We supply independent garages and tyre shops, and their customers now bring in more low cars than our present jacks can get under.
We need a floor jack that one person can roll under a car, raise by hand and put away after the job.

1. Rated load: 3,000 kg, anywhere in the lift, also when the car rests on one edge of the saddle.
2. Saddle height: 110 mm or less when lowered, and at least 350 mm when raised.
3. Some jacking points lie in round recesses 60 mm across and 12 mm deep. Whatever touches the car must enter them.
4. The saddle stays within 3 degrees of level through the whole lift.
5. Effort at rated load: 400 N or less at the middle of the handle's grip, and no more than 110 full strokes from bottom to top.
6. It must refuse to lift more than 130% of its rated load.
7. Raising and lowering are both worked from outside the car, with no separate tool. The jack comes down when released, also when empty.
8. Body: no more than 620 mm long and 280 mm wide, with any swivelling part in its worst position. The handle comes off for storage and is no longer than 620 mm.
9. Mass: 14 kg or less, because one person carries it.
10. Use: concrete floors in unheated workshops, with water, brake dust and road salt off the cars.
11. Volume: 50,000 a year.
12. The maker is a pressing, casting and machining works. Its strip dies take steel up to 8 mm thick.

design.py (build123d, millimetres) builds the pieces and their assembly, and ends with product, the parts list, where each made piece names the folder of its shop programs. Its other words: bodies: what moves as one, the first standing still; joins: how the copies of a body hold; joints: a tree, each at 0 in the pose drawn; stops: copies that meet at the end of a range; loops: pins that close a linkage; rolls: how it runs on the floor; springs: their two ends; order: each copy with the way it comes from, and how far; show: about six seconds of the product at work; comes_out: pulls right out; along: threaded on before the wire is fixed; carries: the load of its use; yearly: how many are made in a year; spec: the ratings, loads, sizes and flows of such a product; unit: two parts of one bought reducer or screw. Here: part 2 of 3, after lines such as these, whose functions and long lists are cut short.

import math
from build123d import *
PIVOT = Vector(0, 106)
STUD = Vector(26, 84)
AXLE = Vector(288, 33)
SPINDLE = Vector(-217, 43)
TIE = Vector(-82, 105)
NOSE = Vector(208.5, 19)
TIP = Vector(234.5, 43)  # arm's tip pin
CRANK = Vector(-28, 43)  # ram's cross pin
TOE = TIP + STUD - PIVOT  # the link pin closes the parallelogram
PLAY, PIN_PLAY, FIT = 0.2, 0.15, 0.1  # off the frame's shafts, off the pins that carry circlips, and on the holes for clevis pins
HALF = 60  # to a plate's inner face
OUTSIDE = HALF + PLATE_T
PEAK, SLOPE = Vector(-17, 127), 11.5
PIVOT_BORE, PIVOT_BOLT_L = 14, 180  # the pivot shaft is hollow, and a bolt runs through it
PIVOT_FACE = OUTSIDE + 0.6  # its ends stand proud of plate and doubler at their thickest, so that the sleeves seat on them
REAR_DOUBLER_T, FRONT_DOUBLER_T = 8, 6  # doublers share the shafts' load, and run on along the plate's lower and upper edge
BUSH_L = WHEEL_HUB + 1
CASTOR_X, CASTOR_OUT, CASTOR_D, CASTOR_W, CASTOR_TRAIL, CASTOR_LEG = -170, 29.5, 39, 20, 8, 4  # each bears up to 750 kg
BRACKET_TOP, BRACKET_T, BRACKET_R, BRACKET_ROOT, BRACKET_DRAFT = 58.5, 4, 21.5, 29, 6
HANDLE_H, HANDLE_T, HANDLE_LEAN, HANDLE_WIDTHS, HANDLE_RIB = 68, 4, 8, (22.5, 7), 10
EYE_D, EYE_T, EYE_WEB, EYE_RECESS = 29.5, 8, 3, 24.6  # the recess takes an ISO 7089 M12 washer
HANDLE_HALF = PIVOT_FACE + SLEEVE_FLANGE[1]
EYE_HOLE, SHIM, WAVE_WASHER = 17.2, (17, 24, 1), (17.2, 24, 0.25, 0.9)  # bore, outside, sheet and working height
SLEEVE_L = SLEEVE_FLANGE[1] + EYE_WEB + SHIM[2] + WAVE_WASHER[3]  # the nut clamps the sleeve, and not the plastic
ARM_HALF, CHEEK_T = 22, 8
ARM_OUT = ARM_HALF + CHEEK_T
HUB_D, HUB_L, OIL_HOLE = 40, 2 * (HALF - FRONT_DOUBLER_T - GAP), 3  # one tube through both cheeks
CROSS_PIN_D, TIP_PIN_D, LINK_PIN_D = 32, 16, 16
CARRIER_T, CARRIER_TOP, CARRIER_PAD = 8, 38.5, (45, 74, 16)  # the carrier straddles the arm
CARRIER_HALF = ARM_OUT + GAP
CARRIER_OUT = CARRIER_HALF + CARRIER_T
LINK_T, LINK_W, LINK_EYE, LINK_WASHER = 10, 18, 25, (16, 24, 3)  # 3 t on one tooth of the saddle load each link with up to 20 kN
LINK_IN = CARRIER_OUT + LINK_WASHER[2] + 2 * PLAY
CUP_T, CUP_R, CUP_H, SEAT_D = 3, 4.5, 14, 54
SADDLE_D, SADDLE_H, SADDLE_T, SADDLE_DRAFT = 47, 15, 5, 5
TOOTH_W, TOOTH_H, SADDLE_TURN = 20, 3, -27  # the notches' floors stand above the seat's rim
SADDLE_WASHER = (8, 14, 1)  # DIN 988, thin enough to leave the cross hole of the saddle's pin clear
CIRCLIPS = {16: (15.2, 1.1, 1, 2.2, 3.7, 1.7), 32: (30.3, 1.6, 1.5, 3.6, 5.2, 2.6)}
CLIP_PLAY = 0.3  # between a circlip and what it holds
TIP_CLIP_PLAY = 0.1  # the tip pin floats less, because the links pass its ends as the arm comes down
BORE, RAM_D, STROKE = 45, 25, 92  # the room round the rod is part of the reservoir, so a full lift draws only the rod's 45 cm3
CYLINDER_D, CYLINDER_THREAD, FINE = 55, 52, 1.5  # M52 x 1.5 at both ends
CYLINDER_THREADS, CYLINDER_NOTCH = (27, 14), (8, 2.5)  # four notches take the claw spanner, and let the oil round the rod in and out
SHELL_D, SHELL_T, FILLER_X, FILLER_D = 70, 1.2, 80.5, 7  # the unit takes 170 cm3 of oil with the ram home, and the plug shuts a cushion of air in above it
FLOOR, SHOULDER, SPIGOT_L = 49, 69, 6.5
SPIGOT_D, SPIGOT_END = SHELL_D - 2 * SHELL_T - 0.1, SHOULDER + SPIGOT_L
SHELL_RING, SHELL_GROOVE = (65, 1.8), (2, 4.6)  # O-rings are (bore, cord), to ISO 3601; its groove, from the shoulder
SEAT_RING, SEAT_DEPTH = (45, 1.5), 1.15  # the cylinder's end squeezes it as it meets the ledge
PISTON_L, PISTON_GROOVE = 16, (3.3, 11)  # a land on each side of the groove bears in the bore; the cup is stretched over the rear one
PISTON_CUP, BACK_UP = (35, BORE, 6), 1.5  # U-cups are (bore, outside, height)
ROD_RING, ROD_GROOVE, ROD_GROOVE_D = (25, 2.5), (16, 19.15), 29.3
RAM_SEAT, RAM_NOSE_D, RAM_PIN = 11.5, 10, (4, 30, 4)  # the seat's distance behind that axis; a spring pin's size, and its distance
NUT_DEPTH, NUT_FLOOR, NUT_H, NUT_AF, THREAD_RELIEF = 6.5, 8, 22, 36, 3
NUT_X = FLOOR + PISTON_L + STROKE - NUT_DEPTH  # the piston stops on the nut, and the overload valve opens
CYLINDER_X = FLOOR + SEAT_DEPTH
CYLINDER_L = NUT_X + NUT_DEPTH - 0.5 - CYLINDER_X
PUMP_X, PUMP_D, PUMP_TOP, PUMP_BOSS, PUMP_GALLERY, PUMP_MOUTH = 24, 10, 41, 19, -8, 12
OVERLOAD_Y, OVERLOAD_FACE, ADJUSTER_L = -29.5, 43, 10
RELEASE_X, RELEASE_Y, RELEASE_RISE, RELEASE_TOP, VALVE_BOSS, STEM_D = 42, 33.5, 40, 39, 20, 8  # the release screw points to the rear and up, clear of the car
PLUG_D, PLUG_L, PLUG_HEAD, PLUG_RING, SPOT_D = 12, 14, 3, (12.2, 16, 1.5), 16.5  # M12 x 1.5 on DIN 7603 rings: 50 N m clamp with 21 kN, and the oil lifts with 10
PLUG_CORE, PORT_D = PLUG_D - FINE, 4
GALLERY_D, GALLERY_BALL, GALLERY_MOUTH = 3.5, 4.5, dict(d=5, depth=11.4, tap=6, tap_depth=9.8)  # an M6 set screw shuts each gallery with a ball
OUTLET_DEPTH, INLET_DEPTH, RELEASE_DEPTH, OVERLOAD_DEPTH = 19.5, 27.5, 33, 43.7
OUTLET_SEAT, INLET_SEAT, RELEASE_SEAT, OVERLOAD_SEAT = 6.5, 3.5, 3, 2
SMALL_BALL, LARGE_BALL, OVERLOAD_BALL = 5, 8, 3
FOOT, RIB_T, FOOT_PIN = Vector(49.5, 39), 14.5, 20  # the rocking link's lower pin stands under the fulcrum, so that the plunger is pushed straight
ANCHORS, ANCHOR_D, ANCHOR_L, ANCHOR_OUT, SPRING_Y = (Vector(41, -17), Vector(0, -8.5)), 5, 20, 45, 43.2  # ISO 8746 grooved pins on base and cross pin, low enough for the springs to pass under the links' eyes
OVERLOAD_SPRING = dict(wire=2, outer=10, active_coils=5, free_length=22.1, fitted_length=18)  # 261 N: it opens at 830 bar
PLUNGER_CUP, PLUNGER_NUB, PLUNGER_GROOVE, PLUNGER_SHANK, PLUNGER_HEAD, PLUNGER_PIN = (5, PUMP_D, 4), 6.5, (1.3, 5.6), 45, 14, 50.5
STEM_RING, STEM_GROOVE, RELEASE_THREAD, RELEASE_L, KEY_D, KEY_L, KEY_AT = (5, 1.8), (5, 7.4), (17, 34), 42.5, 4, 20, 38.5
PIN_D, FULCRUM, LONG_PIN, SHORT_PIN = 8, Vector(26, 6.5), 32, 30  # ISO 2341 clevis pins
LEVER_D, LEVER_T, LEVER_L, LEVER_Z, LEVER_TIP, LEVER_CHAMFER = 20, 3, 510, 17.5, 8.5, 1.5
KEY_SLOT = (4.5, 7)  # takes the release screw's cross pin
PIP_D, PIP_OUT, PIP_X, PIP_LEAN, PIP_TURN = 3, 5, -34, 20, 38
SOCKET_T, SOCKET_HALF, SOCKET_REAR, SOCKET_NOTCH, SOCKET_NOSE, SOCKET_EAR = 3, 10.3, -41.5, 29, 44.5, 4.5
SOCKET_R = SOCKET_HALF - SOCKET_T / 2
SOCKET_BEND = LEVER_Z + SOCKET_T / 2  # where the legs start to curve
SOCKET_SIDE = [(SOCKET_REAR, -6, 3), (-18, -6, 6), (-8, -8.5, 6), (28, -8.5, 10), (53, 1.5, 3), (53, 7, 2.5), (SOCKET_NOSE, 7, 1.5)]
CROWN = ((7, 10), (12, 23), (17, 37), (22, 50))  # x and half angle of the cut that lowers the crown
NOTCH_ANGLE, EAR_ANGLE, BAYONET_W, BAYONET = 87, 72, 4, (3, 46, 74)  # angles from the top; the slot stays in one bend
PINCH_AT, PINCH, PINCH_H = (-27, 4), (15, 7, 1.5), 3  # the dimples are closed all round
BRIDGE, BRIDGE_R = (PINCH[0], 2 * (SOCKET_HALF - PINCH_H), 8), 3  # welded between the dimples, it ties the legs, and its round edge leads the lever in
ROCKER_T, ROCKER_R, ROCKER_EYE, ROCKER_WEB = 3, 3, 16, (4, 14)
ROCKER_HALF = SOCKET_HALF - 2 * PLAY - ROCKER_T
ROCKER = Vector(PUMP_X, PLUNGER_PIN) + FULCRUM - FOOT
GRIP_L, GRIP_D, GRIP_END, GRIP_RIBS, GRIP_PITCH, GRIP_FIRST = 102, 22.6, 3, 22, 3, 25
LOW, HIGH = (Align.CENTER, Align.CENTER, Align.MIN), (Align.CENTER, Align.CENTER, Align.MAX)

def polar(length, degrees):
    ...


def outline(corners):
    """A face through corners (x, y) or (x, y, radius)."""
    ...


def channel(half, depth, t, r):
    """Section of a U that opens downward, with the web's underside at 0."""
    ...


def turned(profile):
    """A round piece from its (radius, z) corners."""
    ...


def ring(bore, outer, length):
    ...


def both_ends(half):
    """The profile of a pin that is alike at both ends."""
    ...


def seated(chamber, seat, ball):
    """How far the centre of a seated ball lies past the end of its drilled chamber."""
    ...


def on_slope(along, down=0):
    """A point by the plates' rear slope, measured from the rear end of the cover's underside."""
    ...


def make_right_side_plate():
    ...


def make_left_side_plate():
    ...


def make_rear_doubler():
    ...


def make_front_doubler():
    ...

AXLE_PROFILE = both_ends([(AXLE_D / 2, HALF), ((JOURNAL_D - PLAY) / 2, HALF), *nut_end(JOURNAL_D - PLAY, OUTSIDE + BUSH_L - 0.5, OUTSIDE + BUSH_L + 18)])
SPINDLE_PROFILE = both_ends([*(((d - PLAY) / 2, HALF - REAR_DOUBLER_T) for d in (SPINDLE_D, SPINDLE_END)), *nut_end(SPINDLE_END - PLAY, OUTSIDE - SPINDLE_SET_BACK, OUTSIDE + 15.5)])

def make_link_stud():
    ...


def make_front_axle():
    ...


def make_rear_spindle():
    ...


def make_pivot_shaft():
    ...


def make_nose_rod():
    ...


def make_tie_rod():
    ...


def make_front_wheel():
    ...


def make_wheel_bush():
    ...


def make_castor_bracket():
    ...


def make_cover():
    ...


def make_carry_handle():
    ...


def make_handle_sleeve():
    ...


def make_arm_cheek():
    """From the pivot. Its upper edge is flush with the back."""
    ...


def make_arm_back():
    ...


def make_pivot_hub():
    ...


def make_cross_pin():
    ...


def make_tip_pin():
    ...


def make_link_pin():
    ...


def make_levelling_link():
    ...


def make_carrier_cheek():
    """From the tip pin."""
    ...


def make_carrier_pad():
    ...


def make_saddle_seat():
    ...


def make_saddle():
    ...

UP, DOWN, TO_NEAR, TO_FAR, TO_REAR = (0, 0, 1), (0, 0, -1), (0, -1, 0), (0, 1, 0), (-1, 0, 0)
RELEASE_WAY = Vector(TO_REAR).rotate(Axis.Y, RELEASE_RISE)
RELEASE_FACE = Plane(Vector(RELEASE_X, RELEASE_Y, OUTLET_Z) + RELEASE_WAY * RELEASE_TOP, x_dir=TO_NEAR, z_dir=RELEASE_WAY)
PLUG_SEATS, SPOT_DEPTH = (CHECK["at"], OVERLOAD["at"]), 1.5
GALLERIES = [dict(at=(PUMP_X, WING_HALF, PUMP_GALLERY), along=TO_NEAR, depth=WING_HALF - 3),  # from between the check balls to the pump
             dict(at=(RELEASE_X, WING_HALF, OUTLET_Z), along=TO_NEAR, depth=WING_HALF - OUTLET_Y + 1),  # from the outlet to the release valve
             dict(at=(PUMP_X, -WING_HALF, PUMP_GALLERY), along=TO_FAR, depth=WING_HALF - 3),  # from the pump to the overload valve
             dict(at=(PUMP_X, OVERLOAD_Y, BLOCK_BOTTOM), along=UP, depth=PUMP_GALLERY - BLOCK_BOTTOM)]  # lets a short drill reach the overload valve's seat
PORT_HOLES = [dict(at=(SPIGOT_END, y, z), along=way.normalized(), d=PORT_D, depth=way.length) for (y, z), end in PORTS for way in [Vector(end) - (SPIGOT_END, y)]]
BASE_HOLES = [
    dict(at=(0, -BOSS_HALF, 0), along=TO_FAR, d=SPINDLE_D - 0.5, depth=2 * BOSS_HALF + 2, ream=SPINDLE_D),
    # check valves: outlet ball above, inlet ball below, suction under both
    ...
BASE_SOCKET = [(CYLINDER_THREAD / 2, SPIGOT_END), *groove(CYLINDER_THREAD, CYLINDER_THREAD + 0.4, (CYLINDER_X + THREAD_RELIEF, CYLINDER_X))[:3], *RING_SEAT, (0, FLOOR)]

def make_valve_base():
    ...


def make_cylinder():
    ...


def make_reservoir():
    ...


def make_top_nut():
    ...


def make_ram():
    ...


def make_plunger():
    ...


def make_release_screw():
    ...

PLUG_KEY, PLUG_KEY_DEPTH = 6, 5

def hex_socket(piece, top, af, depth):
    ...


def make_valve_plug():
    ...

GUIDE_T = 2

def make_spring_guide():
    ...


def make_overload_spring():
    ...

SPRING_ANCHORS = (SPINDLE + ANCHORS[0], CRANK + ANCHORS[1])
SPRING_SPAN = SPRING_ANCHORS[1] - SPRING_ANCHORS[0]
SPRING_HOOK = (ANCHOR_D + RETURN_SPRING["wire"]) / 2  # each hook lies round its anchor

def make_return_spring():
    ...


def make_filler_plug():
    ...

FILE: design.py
# ---------------------------------------------------------------- Lever

def sector(x, start, end):
    """A section across the socket's crown, between two angles from the top; + is the far side."""
    centres = [Vector(math.copysign(SOCKET_T / 2, a), SOCKET_BEND) for a in (start, end)]
    rim = [c + polar(2 * SOCKET_HALF, 90 - a) for c, a in zip((*centres, centres[1]), (start, (start + end) / 2, end))]
    return Plane.YZ.offset(x) * outline([(c.X, c.Y) for c in [centres[0], *rim, centres[1]][:4 + (start < 0)]])


def make_lever_socket():
    top = LEVER_Z + 2 * SOCKET_HALF
    with BuildPart() as socket:
        with BuildSketch(Plane.YZ):
            with Locations((0, LEVER_Z + SOCKET_HALF)):
                add(channel(SOCKET_HALF, 2 * top, SOCKET_T, SOCKET_R))
        extrude(amount=2 * SOCKET_NOSE, both=True)
        with BuildSketch(Plane.XZ):
            add(outline([*SOCKET_SIDE, (SOCKET_NOSE, top), (SOCKET_REAR, top)]))
            with Locations((0, 0), FULCRUM):
                Circle((PIN_D + FIT) / 2, mode=Mode.SUBTRACT)
        extrude(amount=LEVER_D, both=True, mode=Mode.INTERSECT)
        loft([sector(x, -a, a) for x, a in CROWN], ruled=True, mode=Mode.SUBTRACT)
        for start, end, angles in ((CROWN[-1][0], SOCKET_NOTCH, (-CROWN[-1][1], CROWN[-1][1])), (SOCKET_NOTCH, SOCKET_NOSE - SOCKET_EAR, (-NOTCH_ANGLE, NOTCH_ANGLE)),
                                   (SOCKET_NOTCH, SOCKET_NOSE + 1, (-EAR_ANGLE, EAR_ANGLE)),
                                   (SOCKET_REAR - 1, PIP_X, BAYONET[1:]), (PIP_X - BAYONET_W / 2, PIP_X + BAYONET_W / 2, BAYONET[::2])):
            extrude(sector(start, *angles), end - start, dir=(1, 0, 0), mode=Mode.SUBTRACT)
        for s in (-1, 1):
            for inset, mode in ((0, Mode.ADD), (SOCKET_T, Mode.SUBTRACT)):
                with BuildSketch(Plane((PINCH_AT[0], s * (SOCKET_HALF + inset), PINCH_AT[1]), x_dir=(1, 0, 0), z_dir=(0, -s, 0))):
                    RectangleRounded(PINCH[0] + 2 * PINCH_H, PINCH[1] + 2 * PINCH_H, PINCH[2] + PINCH_H)
                extrude(amount=PINCH_H, taper=45, mode=mode)
    return socket.part


def make_socket_bridge():
    with BuildPart() as bridge:
        Box(*BRIDGE, align=HIGH)
        fillet(bridge.edges().filter_by(Axis.Y), BRIDGE_R)
    return bridge.part


def rocker_cheek():
    with BuildSketch() as cheek:
        with Locations((ROCKER.length / 2, 0)):
            SlotCenterToCenter(ROCKER.length, ROCKER_EYE)
        with Locations((0, 0), (ROCKER.length, 0)):
            Circle((PIN_D + FIT) / 2, mode=Mode.SUBTRACT)
    return cheek.sketch


def make_rocking_link():
    with BuildPart() as link:
        with BuildSketch(Plane.XY.offset(ROCKER_HALF), Plane.XY.offset(-ROCKER_HALF - ROCKER_T)):
            add(rocker_cheek())
        extrude(amount=ROCKER_T)
        with BuildSketch(Plane((ROCKER_WEB[0], ROCKER_EYE / 2 + ROCKER_R, 0), x_dir=(0, 0, -1), z_dir=(1, 0, 0))):
            add(channel(ROCKER_HALF, ROCKER_R + 1, ROCKER_T, ROCKER_R))
        extrude(amount=ROCKER_WEB[1] - ROCKER_WEB[0])
    return link.part


PIP_AT = PIP_X - LEVER_TIP
PIP_PROFILE = [(0, 0), (PIP_D / 2, 0), (PIP_D / 2, PIP_OUT - 0.8), (PIP_D / 2 - 0.8, PIP_OUT), (0, PIP_OUT)]


def make_lever():
    with BuildPart() as lever:
        with BuildSketch(Plane.YZ):
            Circle(LEVER_D / 2)
            Circle(LEVER_D / 2 - LEVER_T, mode=Mode.SUBTRACT)
        extrude(amount=-LEVER_L)
        chamfer(lever.faces().sort_by(Axis.X)[-1].outer_wire().edges(), LEVER_CHAMFER)
        Box(2 * KEY_SLOT[1], 2 * LEVER_D, KEY_SLOT[0], mode=Mode.SUBTRACT)
    return lever.part


def make_locking_pip():
    return turned(PIP_PROFILE)


GRIP_BORE = LEVER_D - 0.6


def grip_blank():
    r = GRIP_D / 2
    with BuildPart() as grip:
        with BuildSketch(Plane.XZ):
            add(outline([(0, 0), (r, 0, 5), (r, GRIP_L), (0, GRIP_L)]))
            with Locations([(r - 0.9, GRIP_FIRST + k * GRIP_PITCH) for k in range(GRIP_RIBS)]):
                Circle(1.4)
        revolve(axis=Axis.Z)
    return grip.part


def grip_core(length):
    return turned([(0, GRIP_END), (GRIP_BORE / 2, GRIP_END, 0.5), (GRIP_BORE / 2, length), (0, length)])


def make_grip():
    with BuildPart() as grip:
        add(grip_blank())
        add(grip_core(GRIP_L), mode=Mode.SUBTRACT)
    return grip.part


# ---------------------------------------------------------------- Bought parts

def hexagon(af, height, bore=0):
    corner = af / math.sqrt(3)
    edge = corner - af / 2
    with BuildPart() as head:
        with BuildSketch():
            RegularPolygon(af / 2, 6, major_radius=False)
        extrude(amount=height)
        add(turned([(bore / 2, 0), (af / 2, 0), (corner + edge, 1.2 * edge), (corner + edge, height - 1.2 * edge), (af / 2, height), (bore / 2, height)]), mode=Mode.INTERSECT)
    return head.part


def make_tie_bolt():
    with BuildPart() as bolt:
        add(hexagon(13, 5.3))
        Cylinder(4, 16, align=HIGH)
    return bolt.part


def slit_ring(bore, outer, length, slit, slant=0):
    """A spring washer or back-up ring."""
    with BuildPart() as piece:
        add(ring(bore, outer, length))
        with Locations(Location((outer / 2, 0, length / 2), (slant, 0, 0))):
            Box(outer, slit, 4 * length, mode=Mode.SUBTRACT)
    return piece.part


def make_spring_pin(d, length):
    with BuildPart() as pin:
        Cylinder(d / 2, length, align=HIGH)
        chamfer(pin.edges().filter_by(GeomType.CIRCLE), 0.75, 0.4)
        Hole(d / 2 - 0.8)
        with Locations((0, -d / 2, 0)):
            Box(0.48, d, length, align=HIGH, mode=Mode.SUBTRACT)
    return pin.part


def make_rocker_pin():
    r = PIN_D / 2 + 0.01
    return turned(both_ends([(r, FOOT_PIN / 2 - 1), (r - 0.3, FOOT_PIN / 2), (0, FOOT_PIN / 2)]))


def make_circlip(d):
    floor, _, t, width, lug, _ = CIRCLIPS[d]
    r = floor / 2
    with BuildPart() as clip:
        with BuildSketch():
            with Locations((0, 0.2 * width)):
                Circle(r + 0.8 * width)
            Rectangle(10, r + lug, align=(Align.CENTER, Align.MAX))
            Circle(r + lug, mode=Mode.INTERSECT)
            Circle(r, mode=Mode.SUBTRACT)
            Rectangle(3.3, 2 * d, align=(Align.CENTER, Align.MAX), mode=Mode.SUBTRACT)
        extrude(amount=t)
    return clip.part


def o_ring(bore, cord):
    with BuildPart() as seal:
        Torus((bore + cord) / 2, cord / 2)
    return seal.part

def u_cup(bore, outer, height):
    """Its heel lies on z = 0, and its lips spread 0.3 beyond their seat."""
    half = (outer - bore) / 4
    side = [(half - 0.1, 0), (half - 0.1, 0.4 * height), (half + 0.3, 0.85 * height), (0.8 * half, height), (0.4 * half, height)]
    return turned([(bore / 2 + half + w, z) for w, z in (*side, (0, 0.55 * height), *((-w, z) for w, z in side[::-1]))])


def domed(d, height, z=0, way=1):
    return [(d / 2, z), (d / 2, z + way * height, 0.95 * height), (0, z + way * height)]

def make_wave_washer():
    bore, outer, t, height = WAVE_WASHER
    rims = [Spline([polar(d / 2, a) + (0, 0, (height - t) * math.cos(math.radians(1.5 * a))**2) for a in range(0, 360, 10)], periodic=True).edge() for d in (bore, outer)]
    with BuildPart() as washer:
        extrude(Face.make_surface_from_curves(*rims), amount=t, dir=UP)
    return washer.part


def make_spring_anchor():
    return turned([*domed(8.8, 3)[::-1], (ANCHOR_D / 2, 0), (ANCHOR_D / 2, 1.5 - ANCHOR_L), (ANCHOR_D / 2 - 0.6, -ANCHOR_L), (0, -ANCHOR_L)])


def make_clevis_pin(length):
    with BuildPart() as pin:
        add(turned([(0, 3), (6, 3), (7, 2), (7, 0), (PIN_D / 2, 0), (PIN_D / 2, 2 - length), (3.2, -length), (0, -length)]))
        with Locations(Location((0, 0, 3.5 - length), (90, 0, 0))):
            Cylinder(1, 2 * PIN_D, mode=Mode.SUBTRACT)
    return pin.part


def make_split_pin():
    """Opened, about the middle of the cross hole, which runs along y."""
    with BuildPart() as pin:
        with BuildSketch():
            add(outline([(-0.7, 4.5), (-0.7, -4.2), (-7, -5), (-7, -5.8), (0, -5), (7, -5.8), (7, -5), (0.7, -4.2), (0.7, 4.5)]))
            with Locations((0, 6)):
                Circle(1.75)
                Circle(0.9, mode=Mode.SUBTRACT)
        extrude(amount=0.65, both=True)
    return pin.part


def make_strainer():
    r, wall, out = PORT_D / 2 + 0.2, 0.6, 3.6
    with BuildPart() as strainer:
        add(turned([(r - wall, -4), (r, -4), (r, out), (0, out), (0, out - wall), (r - wall, out - wall)]))
        with Locations([Location((0, 0, out - 2 * wall), (0, 0, a)) for a in (0, 90)]):  # the windows carry mesh
            Box(2 * PORT_D, 2, 2, align=HIGH, mode=Mode.SUBTRACT)
    return strainer.part


CASTOR_H, CASTOR_STEM = BRACKET_TOP - BRACKET_T, 15
CASTOR_AXLE = Vector(-CASTOR_TRAIL, 0, CASTOR_D / 2 - CASTOR_H)


def make_castor_head():
    return turned([(0, CASTOR_STEM), (3.3, CASTOR_STEM), (4, CASTOR_STEM - 0.7), (4, 0), (13, 0), (17.5, -7.8), (5, -7.8), (5, -11.2), (7, -11.2), (7, -13), (0, -13)])


def make_castor_fork():
    x, z, half = CASTOR_AXLE.X, CASTOR_AXLE.Z, CASTOR_W / 2 + 1 + CASTOR_LEG
    with BuildPart() as fork:
        with BuildSketch(Plane.XZ):
            add(outline([(-9.5, -8), (10.5, -8), (10.5, -26, 30), (x + 8, z - 12, 12), (x - 13, z - 12, 12), (x - 11.5, z + 7, 10), (-9.5, -19, 12)]))
        extrude(amount=half, both=True)
        with Locations((0, 0, -11)):
            Box(2 * CASTOR_D, CASTOR_W + 2, 2 * CASTOR_H, align=HIGH, mode=Mode.SUBTRACT)
            Cylinder(18.5, 3, align=LOW)
        Hole(5.1)
        axle = domed(11, 2, half)
        add(Plane(CASTOR_AXLE, z_dir=TO_FAR) * turned([(r, -h, *f) for r, h, *f in axle[::-1]] + [(4, -half), (4, half)] + axle))
    return fork.part


def make_castor_wheel():
    half = [(CASTOR_D / 2, CASTOR_W / 2, 2), (15.5, CASTOR_W / 2), (14.5, 6), (8, 6), (7, CASTOR_W / 2 + 0.8), (4.1, CASTOR_W / 2 + 0.8)]
    return turned([(r, -z, *f) for r, z, *f in half[::-1]] + half)


# ---------------------------------------------------------------- Places

def across(at, y=0, side=-1, turn=0):
    """On an axis across the jack, y out from the middle, with z pointing out on that side: -1 near, 1 far."""
    return Pos(at.X, side * y, at.Y) * Rot(-90 * side, 0, 0) * Rot(0, 0, turn)


def angle(v):
    return math.degrees(math.atan2(v.Y, v.X))


def point(place, *at):
    return list((place * Pos(*at)).position)


SIDES = (-1, 1)
UNIT = Pos(SPINDLE.X, 0, SPINDLE.Y)
SOCKET = UNIT * Pos(PUMP_X, 0, PLUNGER_PIN)
LEVER = SOCKET * Pos(LEVER_TIP, 0, LEVER_Z) * Rot(-PIP_LEAN, 0, 0)
CARRIER = Pos(TIP.X, 0, TIP.Y)
PLUNGER = UNIT * Pos(PUMP_X, 0, PUMP_TOP - PLUNGER_SHANK)
CASTORS = [Pos(CASTOR_X, s * (OUTSIDE + CASTOR_OUT), CASTOR_H) for s in SIDES]
SADDLE = CARRIER * Pos(0, 0, CARRIER_TOP + CUP_T)
PLUGS = [UNIT * Pos(seat) for seat in PLUG_SEATS]
GALLERY_BALLS = [UNIT * Plane(gallery["at"], z_dir=-Vector(gallery["along"])).location
                 * Pos(0, 0, -GALLERY_MOUTH["depth"] - seated(GALLERY_MOUTH["d"], GALLERY_D, GALLERY_BALL)) for gallery in GALLERIES]
OUTLET_BALL = PLUGS[0] * Pos(0, 0, -OUTLET_DEPTH - seated(PLUG_CORE, OUTLET_SEAT, LARGE_BALL))
INLET_BALL = PLUGS[0] * Pos(0, 0, -INLET_DEPTH - seated(OUTLET_SEAT, INLET_SEAT, SMALL_BALL))
RELEASE_BALL = UNIT * RELEASE_FACE.location * Pos(0, 0, -RELEASE_DEPTH - seated(STEM_D, RELEASE_SEAT, SMALL_BALL))
RELEASE_SCREW = RELEASE_BALL * Pos(0, 0, SMALL_BALL / 2)
SAFETY_BALL = PLUGS[1] * Pos(0, 0, -OVERLOAD_DEPTH - seated(PLUG_CORE, OVERLOAD_SEAT, OVERLOAD_BALL))
GUIDE = SAFETY_BALL * Pos(0, 0, OVERLOAD_BALL / 2 - 0.32)
ADJUSTER = GUIDE * Pos(0, 0, GUIDE_T + OVERLOAD_SPRING["fitted_length"])
PORT_MOUTHS = [UNIT * Plane(hole["at"], z_dir=-hole["along"]).location for hole in PORT_HOLES]
SOCKET_PINS = [SOCKET * across(at, SOCKET_HALF + SOCKET_T, 1, turn) for at, turn in ((Vector(), -145), (FULCRUM, 20))]
SADDLE_PIN = SADDLE * Pos(0, 0, SADDLE_T) * Rot(0, 0, 90)
SPRING_ENDS = [[[at.X, s * SPRING_Y, at.Y] for at in (anchor + SPRING_SPAN.normalized() * way * SPRING_HOOK for anchor, way in zip(SPRING_ANCHORS, (-1, 1)))] for s in SIDES]
NUT_SEATS = [(at, y, s, turn) for at, y, turn in ((SPINDLE, OUTSIDE, -5), (AXLE, OUTSIDE + BUSH_L + 2.5, 35), (PIVOT, PIVOT_FACE + SLEEVE_L + 2.5, 3)) for s in SIDES]


def on_ram(x):
    return UNIT * Pos(x, 0, 0) * Rot(0, 90, 0)


if __name__ == "__main__":
    rear_doubler, front_doubler, stud, bracket = make_rear_doubler(), make_front_doubler(), make_link_stud(), make_castor_bracket()
    cheek, link, carrier_cheek, sleeve, spring = make_arm_cheek(), make_levelling_link(), make_carrier_cheek(), make_handle_sleeve(), make_return_spring()
    wheel, bush, plug, anchor, split_pin = make_front_wheel(), make_wheel_bush(), make_valve_plug(), make_spring_anchor(), make_split_pin()
    castor_head, castor_fork, castor_wheel, castor_nut = make_castor_head(), make_castor_fork(), make_castor_wheel(), hexagon(13, 6.8, 8)
    nut, washer, spring_washer, wave_washer = hexagon(18, 10.8, 12), ring(13, 24, 2.5), slit_ring(13.1, 21.1, 2.5, 0.6, 30), make_wave_washer()
    bolt, bolt_washer, gallery_screw = make_tie_bolt(), slit_ring(8.1, 14.8, 2, 0.5, 30), hex_socket(Cylinder(3, 8, align=HIGH), 0, 3, 3.1)
    clips = {d: make_circlip(d) for d in CIRCLIPS}
    long_pin, link_washer, shim = make_clevis_pin(LONG_PIN), ring(*LINK_WASHER), ring(*SHIM)
    shell_seal, plug_ring, small_ball, gallery_ball = o_ring(*SHELL_RING), ring(*PLUG_RING), Sphere(SMALL_BALL / 2), Sphere(GALLERY_BALL / 2)
    assembly = Compound(children=[
        across(Vector(), HALF) * make_right_side_plate(),  # Right side plate-1
        across(Vector(), -HALF) * make_left_side_plate(),  # Left side plate-1
        *[across(Vector(), y) * rear_doubler for y in (HALF - REAR_DOUBLER_T, -HALF)],  # Rear doubler
        *[across(Vector(), y) * front_doubler for y in (HALF - FRONT_DOUBLER_T, -HALF)],  # Front doubler
        *[across(STUD, 0, -s) * stud for s in SIDES],  # Link stud
        *[place * Pos(0, 0, BRACKET_T) * Rot(0, 0, turn) * bracket for place, turn in zip(CASTORS, (0, 180))],  # Castor bracket
        across(AXLE) * make_front_axle(),  # Front axle-1
        across(SPINDLE) * make_rear_spindle(),  # Rear spindle-1
        across(PIVOT) * make_pivot_shaft(),  # Pivot shaft-1
        across(PIVOT, PIVOT_BOLT_L / 2) * turned([(0, 0), (5.4, 0), (6, -0.6), (6, 0.6 - PIVOT_BOLT_L), (5.4, -PIVOT_BOLT_L), (0, -PIVOT_BOLT_L)]),  # Pivot bolt-1
        across(NOSE) * make_nose_rod(),  # Nose rod-1
        across(TIE) * make_tie_rod(),  # Tie rod-1
        *[across(TIE, OUTSIDE, s) * bolt_washer for s in SIDES],  # Tie washer
        *[across(TIE, OUTSIDE + 2, s, 25) * bolt for s in SIDES],  # Tie bolt
        *[across(AXLE, OUTSIDE, s) * bush for s in SIDES],  # Wheel bush
        *[across(AXLE, OUTSIDE + 0.5, s) * wheel for s in SIDES],  # Front wheel
        *[across(AXLE, OUTSIDE + BUSH_L, s) * washer for s in SIDES],  # Wheel washer
        *[across(PIVOT, PIVOT_FACE, s) * sleeve for s in SIDES],  # Handle sleeve
        *[across(PIVOT, HANDLE_HALF + EYE_WEB, s) * shim for s in SIDES],  # Handle shim
        *[across(PIVOT, HANDLE_HALF + EYE_WEB + SHIM[2], s) * wave_washer for s in SIDES],  # Wave washer
        *[across(PIVOT, PIVOT_FACE + SLEEVE_L, s) * washer for s in SIDES],  # Handle washer
        *[across(at, y, s, turn) * spring_washer for at, y, s, turn in NUT_SEATS],  # Spring washer
        *[across(at, y + 2.5, s, turn) * nut for at, y, s, turn in NUT_SEATS],  # Frame nut
        *[place * castor_head for place in CASTORS],  # Castor head
        *[place * castor_fork for place in CASTORS],  # Castor fork
        *[place * Pos(CASTOR_AXLE) * Rot(90, 0, 0) * castor_wheel for place in CASTORS],  # Castor wheel
        *[place * Pos(0, 0, BRACKET_T) * bolt_washer for place in CASTORS],  # Castor washer
        *[place * Pos(0, 0, BRACKET_T + 2) * Rot(0, 0, 10) * castor_nut for place in CASTORS],  # Castor nut
        Pos(on_slope(0).X, 0, on_slope(0).Y) * Rot(0, -SLOPE, 0) * make_cover(),  # Cover-1
        Pos(PIVOT.X, 0, PIVOT.Y) * Rot(0, -HANDLE_LEAN, 0) * make_carry_handle(),  # Carry handle-1
        *[across(PIVOT, y) * cheek for y in (ARM_HALF, -ARM_OUT)],  # Arm cheek
        across(PIVOT) * make_arm_back(),  # Arm back-1
        across(PIVOT, -HUB_L / 2, turn=30) * make_pivot_hub(),  # Pivot hub-1
        across(CRANK) * make_cross_pin(),  # Cross pin-1
        *[across(CRANK, ARM_OUT + CLIP_PLAY, s, 90) * clips[CROSS_PIN_D] for s in SIDES],  # Cross pin circlip
        Pos(CRANK.X - RAM_PIN[2], 0, CRANK.Y + RAM_PIN[1] / 2) * make_spring_pin(*RAM_PIN[:2]),  # Ram pin-1
        across(TIP) * make_tip_pin(),  # Tip pin-1
        *[across(TIP, CARRIER_OUT + TIP_CLIP_PLAY, s, -90) * clips[TIP_PIN_D] for s in SIDES],  # Tip pin circlip
        across(TOE) * make_link_pin(),  # Link pin-1
        *[across(STUD, y, turn=angle(TIP - PIVOT)) * link for y in (LINK_IN, -LINK_IN - LINK_T)],  # Levelling link
        *[across(at, y, s, -90) * clips[LINK_PIN_D] for at, y in ((STUD, LINK_IN - CLIP_PLAY - 1), (TOE, LINK_IN + LINK_T + CLIP_PLAY)) for s in SIDES],  # Link circlip
        *[across(TOE, CARRIER_OUT + PLAY, s) * link_washer for s in SIDES],  # Link washer
        *[across(TIP, y) * carrier_cheek for y in (CARRIER_HALF, -CARRIER_HALF - CARRIER_T)],  # Carrier cheek
        CARRIER * Pos(0, 0, CARRIER_TOP) * make_carrier_pad(),  # Carrier pad-1
        CARRIER * Pos(0, 0, CARRIER_TOP) * make_saddle_seat(),  # Saddle seat-1
        SADDLE * Rot(0, 0, SADDLE_TURN) * make_saddle(),  # Saddle-1
        UNIT * make_valve_base(),  # Valve base-1
        on_ram(FLOOR + SEAT_DEPTH / 2) * o_ring(*SEAT_RING),  # Cylinder ring-1
        on_ram(CYLINDER_X) * make_cylinder(),  # Cylinder-1
        on_ram(SHOULDER) * make_reservoir(),  # Reservoir-1
        on_ram(NUT_X) * make_top_nut(),  # Top nut-1
        *[on_ram(x) * shell_seal for x in (SHOULDER + sum(SHELL_GROOVE) / 2, NUT_X - sum(SHELL_GROOVE) / 2)],  # Reservoir seal
        on_ram(NUT_X + sum(ROD_GROOVE) / 2) * o_ring(*ROD_RING),  # Rod seal-1
        on_ram(FLOOR) * make_ram(),  # Ram-1
        on_ram(FLOOR + PISTON_GROOVE[1] - BACK_UP) * Rot(180, 0, 0) * u_cup(*PISTON_CUP),  # Piston seal-1
        on_ram(FLOOR + PISTON_GROOVE[1] - BACK_UP) * slit_ring(PISTON_CUP[0], BORE - 0.02, BACK_UP, 0.1, 60),  # Piston back-up ring-1
        UNIT * Pos(FILLER_X, 0, SHELL_D / 2) * make_filler_plug(),  # Filler plug-1
        PORT_MOUTHS[0] * make_strainer(),  # Strainer-1
        *[place * plug_ring for place in PLUGS],  # Plug ring
        *[place * Pos(0, 0, PLUG_RING[2]) * plug for place in PLUGS],  # Valve plug
        *[place * gallery_ball for place in GALLERY_BALLS],  # Gallery ball
        *[place * Pos(0, 0, GALLERY_BALL / 2 + 8) * gallery_screw for place in GALLERY_BALLS],  # Gallery screw
        INLET_BALL * small_ball,  # Inlet ball-1
        OUTLET_BALL * Sphere(LARGE_BALL / 2),  # Outlet ball-1
        RELEASE_BALL * small_ball,  # Release ball-1
        RELEASE_SCREW * make_release_screw(),  # Release screw-1
        RELEASE_SCREW * Pos(0, 0, sum(STEM_GROOVE) / 2) * o_ring(*STEM_RING),  # Release seal-1
        RELEASE_SCREW * Pos(KEY_L / 2, 0, KEY_AT) * Rot(0, 90, 0) * make_spring_pin(KEY_D, KEY_L),  # Release key pin-1
        SAFETY_BALL * Sphere(OVERLOAD_BALL / 2),  # Overload ball-1
        GUIDE * make_spring_guide(),  # Spring guide-1
        GUIDE * Pos(0, 0, GUIDE_T) * make_overload_spring(),  # Overload spring-1
        ADJUSTER * Pos(0, 0, ADJUSTER_L) * hex_socket(Cylinder(PLUG_D / 2, ADJUSTER_L, align=HIGH), 0, PLUG_KEY, 4.8),  # Adjusting screw-1
        PLUNGER * make_plunger(),  # Plunger-1
        PLUNGER * Pos(0, 0, PLUNGER_GROOVE[1]) * Rot(180, 0, 0) * u_cup(*PLUNGER_CUP),  # Plunger seal-1
        across(SPINDLE + FOOT, turn=angle(ROCKER)) * make_rocking_link(),  # Rocking link-1
        across(SPINDLE + FOOT) * make_rocker_pin(),  # Rocker pin-1
        SOCKET * make_lever_socket(),  # Lever socket-1
        SOCKET * Pos(PINCH_AT[0], 0, LEVER_Z - LEVER_D / 2 - FIT) * make_socket_bridge(),  # Socket bridge-1
        *[place * long_pin for place in SOCKET_PINS],  # Socket pin
        SADDLE_PIN * make_clevis_pin(SHORT_PIN),  # Short pin-1

        CARRIER * Pos(0, 0, CARRIER_TOP - CARRIER_PAD[2] - SADDLE_WASHER[2]) * ring(*SADDLE_WASHER),  # Saddle washer-1

        *[place * Pos(0, 0, 3.5 - length) * split_pin for places, length in ((SOCKET_PINS, LONG_PIN), ([SADDLE_PIN], SHORT_PIN)) for place in places],  # Split pin
        LEVER * make_lever(),  # Lever-1
        LEVER * Pos(PIP_AT, 0, LEVER_D / 2) * make_locking_pip(),  # Locking pip-1
        LEVER * Pos(-LEVER_L - GRIP_END, 0, 0) * Rot(0, 90, 0) * make_grip(),  # Grip-1
        *[across(at, ANCHOR_OUT, s) * anchor for at in SPRING_ANCHORS for s in SIDES],  # Spring anchor
        *[Pos(rear) * Rot(0, 90 - angle(SPRING_SPAN), 0) * spring for rear, _ in SPRING_ENDS],  # Return spring
    ])

# ---------------------------------------------------------------- Product

ORANGE, BLACK, ZINC = "#ee4a12 paint", "#17171b paint", "zinc steel"
S235, S355, S460, HEADING, BOLT, ALLOY = "mild steel S235", "structural steel S355", "structural steel S460MC", "cold-heading steel C10C", "bolt steel 23MnB4", "alloy steel 42CrMo4"
MADE = {
    "Right side plate": (S460, ORANGE), "Left side plate": (S460, ORANGE), "Rear doubler": (S460, ORANGE), "Front doubler": (S355, ORANGE),
    "Link stud": (S355, ORANGE), "Castor bracket": (S355, ORANGE), "Cover": (S355, ORANGE),
    "Carry handle": ("PA6-GF30", "#202026 plastic"), "Handle sleeve": ("sintered steel", "blackened steel"),
    "Front axle": (BOLT, ZINC), "Rear spindle": (BOLT, ZINC), "Pivot shaft": (ALLOY, "blackened steel"), "Nose rod": (HEADING, ZINC), "Tie rod": (S235, ZINC),
    "Front wheel": ("cast iron", BLACK), "Wheel bush": ("sintered steel", "blackened steel"),
    "Arm cheek": (S355, BLACK), "Arm back": (S355, BLACK), "Pivot hub": (S355, BLACK), "Levelling link": (S355, BLACK),
    "Cross pin": (ALLOY, "blackened steel"), "Tip pin": (BOLT, ZINC), "Link pin": (BOLT, ZINC),
    "Carrier cheek": (S355, ZINC), "Carrier pad": (S355, ZINC), "Saddle seat": (S235, ZINC), "Saddle": ("steel C45", BLACK),
    "Valve base": ("ductile iron", BLACK), "Cylinder": (ALLOY, "steel"), "Reservoir": (S235, BLACK), "Top nut": ("steel C45", BLACK),
    "Ram": ("steel C45", "steel"), "Plunger": (ALLOY, "steel"), "Release screw": ("free-cutting steel 11SMnPb30", ZINC),
    "Valve plug": (BOLT, ZINC), "Spring guide": (HEADING, "steel"), "Overload spring": ("spring steel", "steel"),
    "Return spring": ("spring steel", "blackened steel"), "Filler plug": ("rubber NBR", "black rubber"),
    "Lever socket": (S355, BLACK), "Socket bridge": (S355, BLACK), "Rocking link": (S355, "blackened steel"),
    "Lever": (S355, ORANGE), "Locking pip": (HEADING, ORANGE), "Grip": ("TPE", "#45444e plastic")}


def thread(d, pitch, start, end, male=True):
    return {"male": male, "d": d, "pitch": pitch, "from": list(start), "to": list(end)}


def along_z(d, pitch, start, end, male=True):
    return thread(d, pitch, (0, 0, start), (0, 0, end), male)


THREADS = {
    **{name: [along_z(12, 1.75, s * profile[-4][1], s * profile[-1][1]) for s in SIDES]
       for name, profile in (("Front axle", AXLE_PROFILE), ("Rear spindle", SPINDLE_PROFILE))},
    "Valve base": [thread(CYLINDER_THREAD, FINE, (SPIGOT_END, 0, 0), (BASE_SOCKET[1][1], 0, 0), False),
                   *(thread(h["tap"], h.get("pitch", 1), h["at"], Vector(h["at"]) + Vector(h["along"]) * h["tap_depth"], False) for h in BASE_HOLES if "tap" in h)],
    "Cylinder": [along_z(CYLINDER_THREAD, FINE, 0, CYLINDER_THREADS[0]), along_z(CYLINDER_THREAD, FINE, CYLINDER_L, CYLINDER_L - CYLINDER_THREADS[1])],
    "Top nut": [along_z(CYLINDER_THREAD, FINE, -SPIGOT_L, NUT_DEPTH - THREAD_RELIEF, False)],
    "Valve plug": [along_z(PLUG_D, FINE, -PLUG_L, -FINE)], "Release screw": [along_z(PLUG_D, FINE, *RELEASE_THREAD)]}
CASTOR = "jack swivel castor, iron wheel 39 x 20 on an 8 mm axle, 4 mm fork, stem M8 x 15, 1200 kg"
CLEVIS = "clevis pin ISO2341 B 8 x {}, 2 mm cross hole, hardened and tempered"
RUBBER = dict(material="rubber NBR", finish="black rubber")
SPRING = dict(material="spring steel", finish="blackened steel")
CLIP, CUP = SPRING | {"flexible": True}, dict(material="TPU", finish="blue plastic")
STEEL, HARD = dict(material="mild steel", finish=ZINC), dict(material=ALLOY, finish="blackened steel")
BOUGHT = {
    "Tie bolt": ("ISO4017 M8x16", {}), "Pivot bolt": (f"ROD M12x{PIVOT_BOLT_L}", {}), "Frame nut": ("ISO4032 M12", {}), "Castor nut": ("ISO4032 M8", {}),
    "Saddle washer": ("shim ring 8 x 14 x 1, steel, DIN 988", SPRING), "Wheel washer": ("ISO7089 M12", {}), "Handle washer": ("ISO7089 M12", {"finish": "blackened steel"}),
    "Spring washer": ("spring lock washer M12, DIN 127 B, 12.2 x 21.1 x 2.5", SPRING | {"finish": ZINC}),
    **{name: ("spring lock washer M8, DIN 127 B, 8.1 x 14.8 x 2", SPRING | {"finish": ZINC}) for name in ("Tie washer", "Castor washer")},
    "Wave washer": ("wave spring washer 17 x 24 x 0.25, for 17 mm shaft, 30 N", CLIP), "Handle shim": ("shim ring 17 x 24 x 1, steel, DIN 988", SPRING),
    "Castor head": (CASTOR, STEEL | {"threads": [along_z(8, 1.25, 0, CASTOR_STEM)]}), "Castor fork": (CASTOR, STEEL), "Castor wheel": (CASTOR, dict(material="cast iron", finish=BLACK)),
    "Cross pin circlip": ("shaft circlip DIN 471 32 x 1.5, groove 30.3 x 1.6", CLIP), "Link washer": ("washer for pins ISO 8738 16 x 24 x 3", STEEL),
    **{name: ("shaft circlip DIN 471 16 x 1, groove 15.2 x 1.1", CLIP) for name in ("Tip pin circlip", "Link circlip")},
    "Plug ring": ("flat sealing ring DIN 7603 12 x 16 x 1.5, copper, for M12", dict(material="copper", finish="copper")),
    **{name: ("ORING {}x{}".format(*size), RUBBER) for name, size in (("Reservoir seal", SHELL_RING), ("Cylinder ring", SEAT_RING), ("Rod seal", ROD_RING), ("Release seal", STEM_RING))},
    **{name: ("jack seal, polyurethane U-cup {} x {} x {}".format(*size), CUP) for name, size in (("Piston seal", PISTON_CUP), ("Plunger seal", PLUNGER_CUP))},
    "Piston back-up ring": ("scarf-cut back-up ring 35 x 45 x 1.5", dict(material="acetal (POM)", finish="white plastic", flexible=True)),
    "Strainer": ("push-in mesh strainer with a rubber body, 4.4 x 7.6", RUBBER),
    **{f"{name} ball": (f"BALL {d}", {}) for name, d in (("Inlet", SMALL_BALL), ("Outlet", LARGE_BALL), ("Release", SMALL_BALL), ("Overload", OVERLOAD_BALL), ("Gallery", GALLERY_BALL))},
    "Gallery screw": ("ISO4026 M6x8", {}), "Rocker pin": (f"hardened dowel pin ISO 8734 8 m6 x {FOOT_PIN}", HARD),
    **{name: (f"slotted spring pin ISO 8752 4 x {length}, heavy duty, 11.24 kN", SPRING) for name, length in (("Release key pin", KEY_L), ("Ram pin", RAM_PIN[1]))},
    "Adjusting screw": (f"socket set screw, flat point, M12 x 1.5 x {ADJUSTER_L}, with a locking patch", STEEL | {"threads": [along_z(PLUG_D, FINE, 0, -ADJUSTER_L)]}),
    "Socket pin": (CLEVIS.format(LONG_PIN), HARD), "Short pin": (CLEVIS.format(SHORT_PIN), HARD),
    "Split pin": ("opened split pin ISO1234 2 x 16, in 8 mm pin, zinc-plated steel", STEEL | {"finish": BLACK, "flexible": True}),
    "Spring anchor": (f"grooved pin {ANCHOR_D} x {ANCHOR_L}, round head, steel, ISO 8746", STEEL)}

# How far the joints move: angles, then the lifts of the valve balls
ARM_UP, LEVER_UP, HANDLE_RANGE, RELEASE_OPEN, BALL_LIFT, OVERLOAD_LIFT = 88.1, 44.1, [-59, 4.6], 720, 1.6, 1.2
RATED, OIL_BAR, OVERLOAD_BAR = 29400, 740, 830  # 3 t on the saddle, the pressure that lifts it from the lowest position with greased pins, and the one that opens the overload valve
PLATES, FORWARD = ("Right side plate-1", "Left side plate-1"), (1, 0, 0)
ACROSS, LIFTING = [0, 1, 0], [0, -1, 0]


def copies(name, *numbers):
    return [f"{name}-{n}" for n in numbers]


def firsts(*names):
    return [f"{name}-1" for name in names]


def hinge(name, on, moves, at, axis=ACROSS, **more):
    return {"name": name, "type": "hinge", "on": on, "moves": moves, "at": at, "axis": axis, **more}


def slide(name, moves, place, axis, travel, **more):
    return {"name": name, "type": "slide", "on": "unit", "moves": moves, "at": point(place, 0, 0, 0), "axis": axis, "range": [0, travel], **more}


def axis_at(at, y=0):
    return [at.X, y, at.Y]


def heading(place, way):
    return list((place * Pos(way)).position - place.position)


def put(names, way=None, travel=40, **more):
    return {"put": [names] if isinstance(names, str) else names, **({"from": list(way), "travel": travel} if way else {}), **more}


def outward(side):
    return (0, side, 0)


def each_side(*names, travel=40):
    """Steps that put copies 1 (near) and 2 (far), or the next pairs, on from outside."""
    return [put(f"{name}-{first + k}", outward(s), travel) for name, first in names for k, s in enumerate(SIDES)]


def plate_steps(k, s):
    return {"group": PLATES[k], "steps": [
        put(PLATES[k]), put([f"{end} doubler-{k + 1}" for end in ("Rear", "Front")], outward(-s)), put(f"Link stud-{k + 1}", outward(-s)), put(f"Castor bracket-{k + 1}", outward(s)),
        put(f"Levelling link-{k + 1}", outward(-s)), put(f"Link circlip-{k + 1}", outward(-s))]}


def plug_steps(n):
    return [put(f"Plug ring-{n}", UP), put(f"Valve plug-{n}", UP)]


product = {
    "name": "Low-profile hydraulic trolley jack, 3 t",
    "yearly": 50000,
    "pieces": {
        **{name: {"folder": name.lower().replace(" ", "_").replace("-", "_"), "material": material, "finish": finish, **({"threads": THREADS[name]} if name in THREADS else {})}
           for name, (material, finish) in MADE.items()},
        **{name: {"bought": size, **more} for name, (size, more) in BOUGHT.items()}},
    "bodies": {
        "frame": list(PLATES),
        "arm": [*copies("Arm cheek", 1, 2), *firsts("Pivot hub", "Arm back")], "tip pin": ["Tip pin-1", *copies("Tip pin circlip", 1, 2)],
        "carrier": [*copies("Carrier cheek", 1, 2), *firsts("Carrier pad", "Saddle seat", "Link pin", "Short pin", "Saddle washer"), "Split pin-3", *copies("Link circlip", 3, 4), *copies("Link washer", 1, 2)],
        "saddle": ["Saddle-1"], "right link": ["Levelling link-1"], "left link": ["Levelling link-2"],
        "unit": [*firsts("Valve base", "Cylinder ring", "Cylinder", "Reservoir", "Top nut", "Rod seal", "Filler plug", "Strainer", "Overload spring", "Adjusting screw", "Rocker pin"),
                 *(copy for name in ("Spring anchor", "Reservoir seal", "Plug ring", "Valve plug") for copy in copies(name, 1, 2)),
                 *copies("Gallery ball", 1, 2, 3, 4), *copies("Gallery screw", 1, 2, 3, 4)],
        "overload ball": firsts("Overload ball", "Spring guide"),
        "ram": [*firsts("Ram", "Piston seal", "Piston back-up ring", "Cross pin", "Ram pin"), *copies("Cross pin circlip", 1, 2), *copies("Spring anchor", 3, 4)],
        "plunger": firsts("Plunger", "Plunger seal"),
        "socket": [*firsts("Lever socket", "Socket bridge"), *copies("Socket pin", 1, 2), *copies("Split pin", 1, 2)],
        "lever": firsts("Lever", "Locking pip", "Grip"), "rocker": ["Rocking link-1"],
        "release screw": firsts("Release screw", "Release seal", "Release key pin"),
        "inlet ball": ["Inlet ball-1"], "outlet ball": ["Outlet ball-1"], "release ball": ["Release ball-1"], "handle": ["Carry handle-1", *copies("Handle shim", 1, 2)],
        **{f"{name.lower()} {n}": [f"{name}-{n}"] for name in ("Front wheel", "Castor fork", "Castor wheel") for n in (1, 2)}},
    "joins": [
        *([f"{name}-{n}", plate, "weld"] for n, plate in enumerate(PLATES, 1) for name in ("Rear doubler", "Front doubler", "Link stud", "Castor bracket")),
        *([f"{name}-{n}", other, "weld"] for n in (1, 2) for name, other in (("Arm cheek", "Arm back-1"), ("Arm cheek", "Pivot hub-1"), ("Carrier cheek", "Carrier pad-1"))),
        ["Pivot hub-1", "Arm back-1", "weld"], ["Socket bridge-1", "Lever socket-1", "weld"],
        ["Locking pip-1", "Lever-1", "weld"],  # the pip is a stud, resistance welded end on, and has no bead
        *(["Cover-1", plate, "snap"] for plate in PLATES), ["Filler plug-1", "Reservoir-1", "snap"],
        ["Piston back-up ring-1", "Ram-1", "snap"],
        *([f"{pin} circlip-{n}", f"{pin}-1", "snap"] for pin in ("Cross pin", "Tip pin") for n in (1, 2)),
        *([f"Link circlip-{n}", pin, "snap"] for n, pin in enumerate(("Link stud-1", "Link stud-2", "Link pin-1", "Link pin-1"), 1)),
        ["Grip-1", "Lever-1", "press"], ["Strainer-1", "Valve base-1", "press"], ["Release key pin-1", "Release screw-1", "press"],
        ["Ram pin-1", "Cross pin-1", "press"], ["Rocker pin-1", "Valve base-1", "press"],
        *([f"Spring anchor-{n}", "Valve base-1" if n < 3 else "Cross pin-1", "press"] for n in (1, 2, 3, 4))],
    "joints": [
        hinge("lift", "frame", "arm", axis_at(PIVOT), LIFTING, range=[0, ARM_UP], holds_by="load"),
        hinge("level", "arm", "carrier", axis_at(TIP)),
        hinge("tip pin", "arm", "tip pin", axis_at(TIP)),  # it floats in its holes
        hinge("right link", "frame", "right link", axis_at(STUD, -LINK_IN), LIFTING),
        hinge("left link", "frame", "left link", axis_at(STUD, LINK_IN), LIFTING),
        hinge("saddle", "carrier", "saddle", point(CARRIER, 0, 0, CARRIER_TOP), UP),
        hinge("rock", "frame", "unit", axis_at(SPINDLE), LIFTING),
        slide("ram", "ram", on_ram(FLOOR), FORWARD, STROKE, holds_by="load"),
        slide("plunger", "plunger", PLUNGER, UP, 19.8),
        hinge("pump", "plunger", "socket", point(SOCKET, 0, 0, 0), range=[0, LEVER_UP], holds_by="hand"),
        hinge("rocker", "unit", "rocker", axis_at(SPINDLE + FOOT), LIFTING),
        # turned to the end of this range the lever pulls out of the socket, and its slotted tip works the release screw
        hinge("bayonet", "socket", "lever", point(LEVER, 0, 0, 0), heading(LEVER, TO_REAR), range=[0, PIP_TURN], holds_by="hand"),
        {"name": "release", "type": "screw", "on": "unit", "moves": "release screw", "at": point(RELEASE_SCREW, 0, 0, 0), "axis": list(RELEASE_WAY), "pitch": FINE,
         "range": [0, 9 * 360], "comes_out": True},
        slide("inlet valve", "inlet ball", INLET_BALL, UP, BALL_LIFT, holds_by="load"),
        slide("outlet valve", "outlet ball", OUTLET_BALL, UP, BALL_LIFT, holds_by="load"),
        slide("release valve", "release ball", RELEASE_BALL, list(RELEASE_WAY), FINE * RELEASE_OPEN / 360, holds_by="load", after={"release": RELEASE_OPEN}),
        slide("overload valve", "overload ball", SAFETY_BALL, UP, OVERLOAD_LIFT, holds_by="load"),  # oil lifts it by tenths; only its spring, gone solid, would stop it
        hinge("carry", "frame", "handle", axis_at(PIVOT), range=HANDLE_RANGE, holds_by=["Wave washer-1", "Handle shim-1"]),
        *(joint for n, s, place in zip((1, 2), SIDES, CASTORS) for joint in (
            hinge(f"front wheel {n}", "frame", f"front wheel {n}", axis_at(AXLE, s * OUTSIDE)),
            hinge(f"swivel {n}", "frame", f"castor fork {n}", point(place, 0, 0, 0), UP),
            hinge(f"castor wheel {n}", f"castor fork {n}", f"castor wheel {n}", point(place, *CASTOR_AXLE))))],
    "loops": [
        {"between": ["ram", "arm"], "at": axis_at(CRANK), "axis": ACROSS},
        {"between": ["right link", "carrier"], "at": axis_at(TOE, -LINK_IN), "axis": ACROSS},
        {"between": ["left link", "carrier"], "at": axis_at(TOE, LINK_IN), "axis": ACROSS},
        {"between": ["rocker", "socket"], "at": point(SOCKET, FULCRUM.X, 0, FULCRUM.Y), "axis": ACROSS}],
    "stops": [
        {"joint": "lift", "at": 0, "between": firsts("Ram", "Valve base")}, {"joint": "lift", "at": ARM_UP, "between": firsts("Ram", "Top nut")},
        {"joint": "pump", "at": 0, "between": firsts("Plunger", "Valve base")}, {"joint": "pump", "at": LEVER_UP, "between": firsts("Lever socket", "Valve base")},
        {"joint": "release", "at": 0, "between": firsts("Release screw", "Release ball")}],
    "rolls": {"along": FORWARD, "wheels": [[f"{name.lower()} {n}", f"{name}-{n}"] for name in ("Front wheel", "Castor wheel") for n in (1, 2)]},
    "springs": [*({"copy": f"Return spring-{n}", "from": ["unit", rear], "to": ["ram", front]} for n, (rear, front) in enumerate(SPRING_ENDS, 1)),
                {"copy": "Overload spring-1", "from": ["overload ball", point(GUIDE, 0, 0, GUIDE_T)], "to": ["unit", point(ADJUSTER, 0, 0, 0)]}],
    "order": [
        *(plate_steps(k, s) for k, s in enumerate(SIDES)),
        {"group": "arm", "steps": [put("Arm back-1"), put("Pivot hub-1", DOWN), *each_side(("Arm cheek", 1))]},
        {"group": "head", "steps": [put("Carrier pad-1"), put(copies("Carrier cheek", 1, 2), DOWN), *(put(name, UP) for name in firsts("Saddle seat", "Saddle", "Short pin")),
                                    put("Saddle washer-1", DOWN), put("Split pin-3", TO_REAR)]},
        {"group": "socket", "steps": [put("Lever socket-1"), put("Socket bridge-1", DOWN)]},
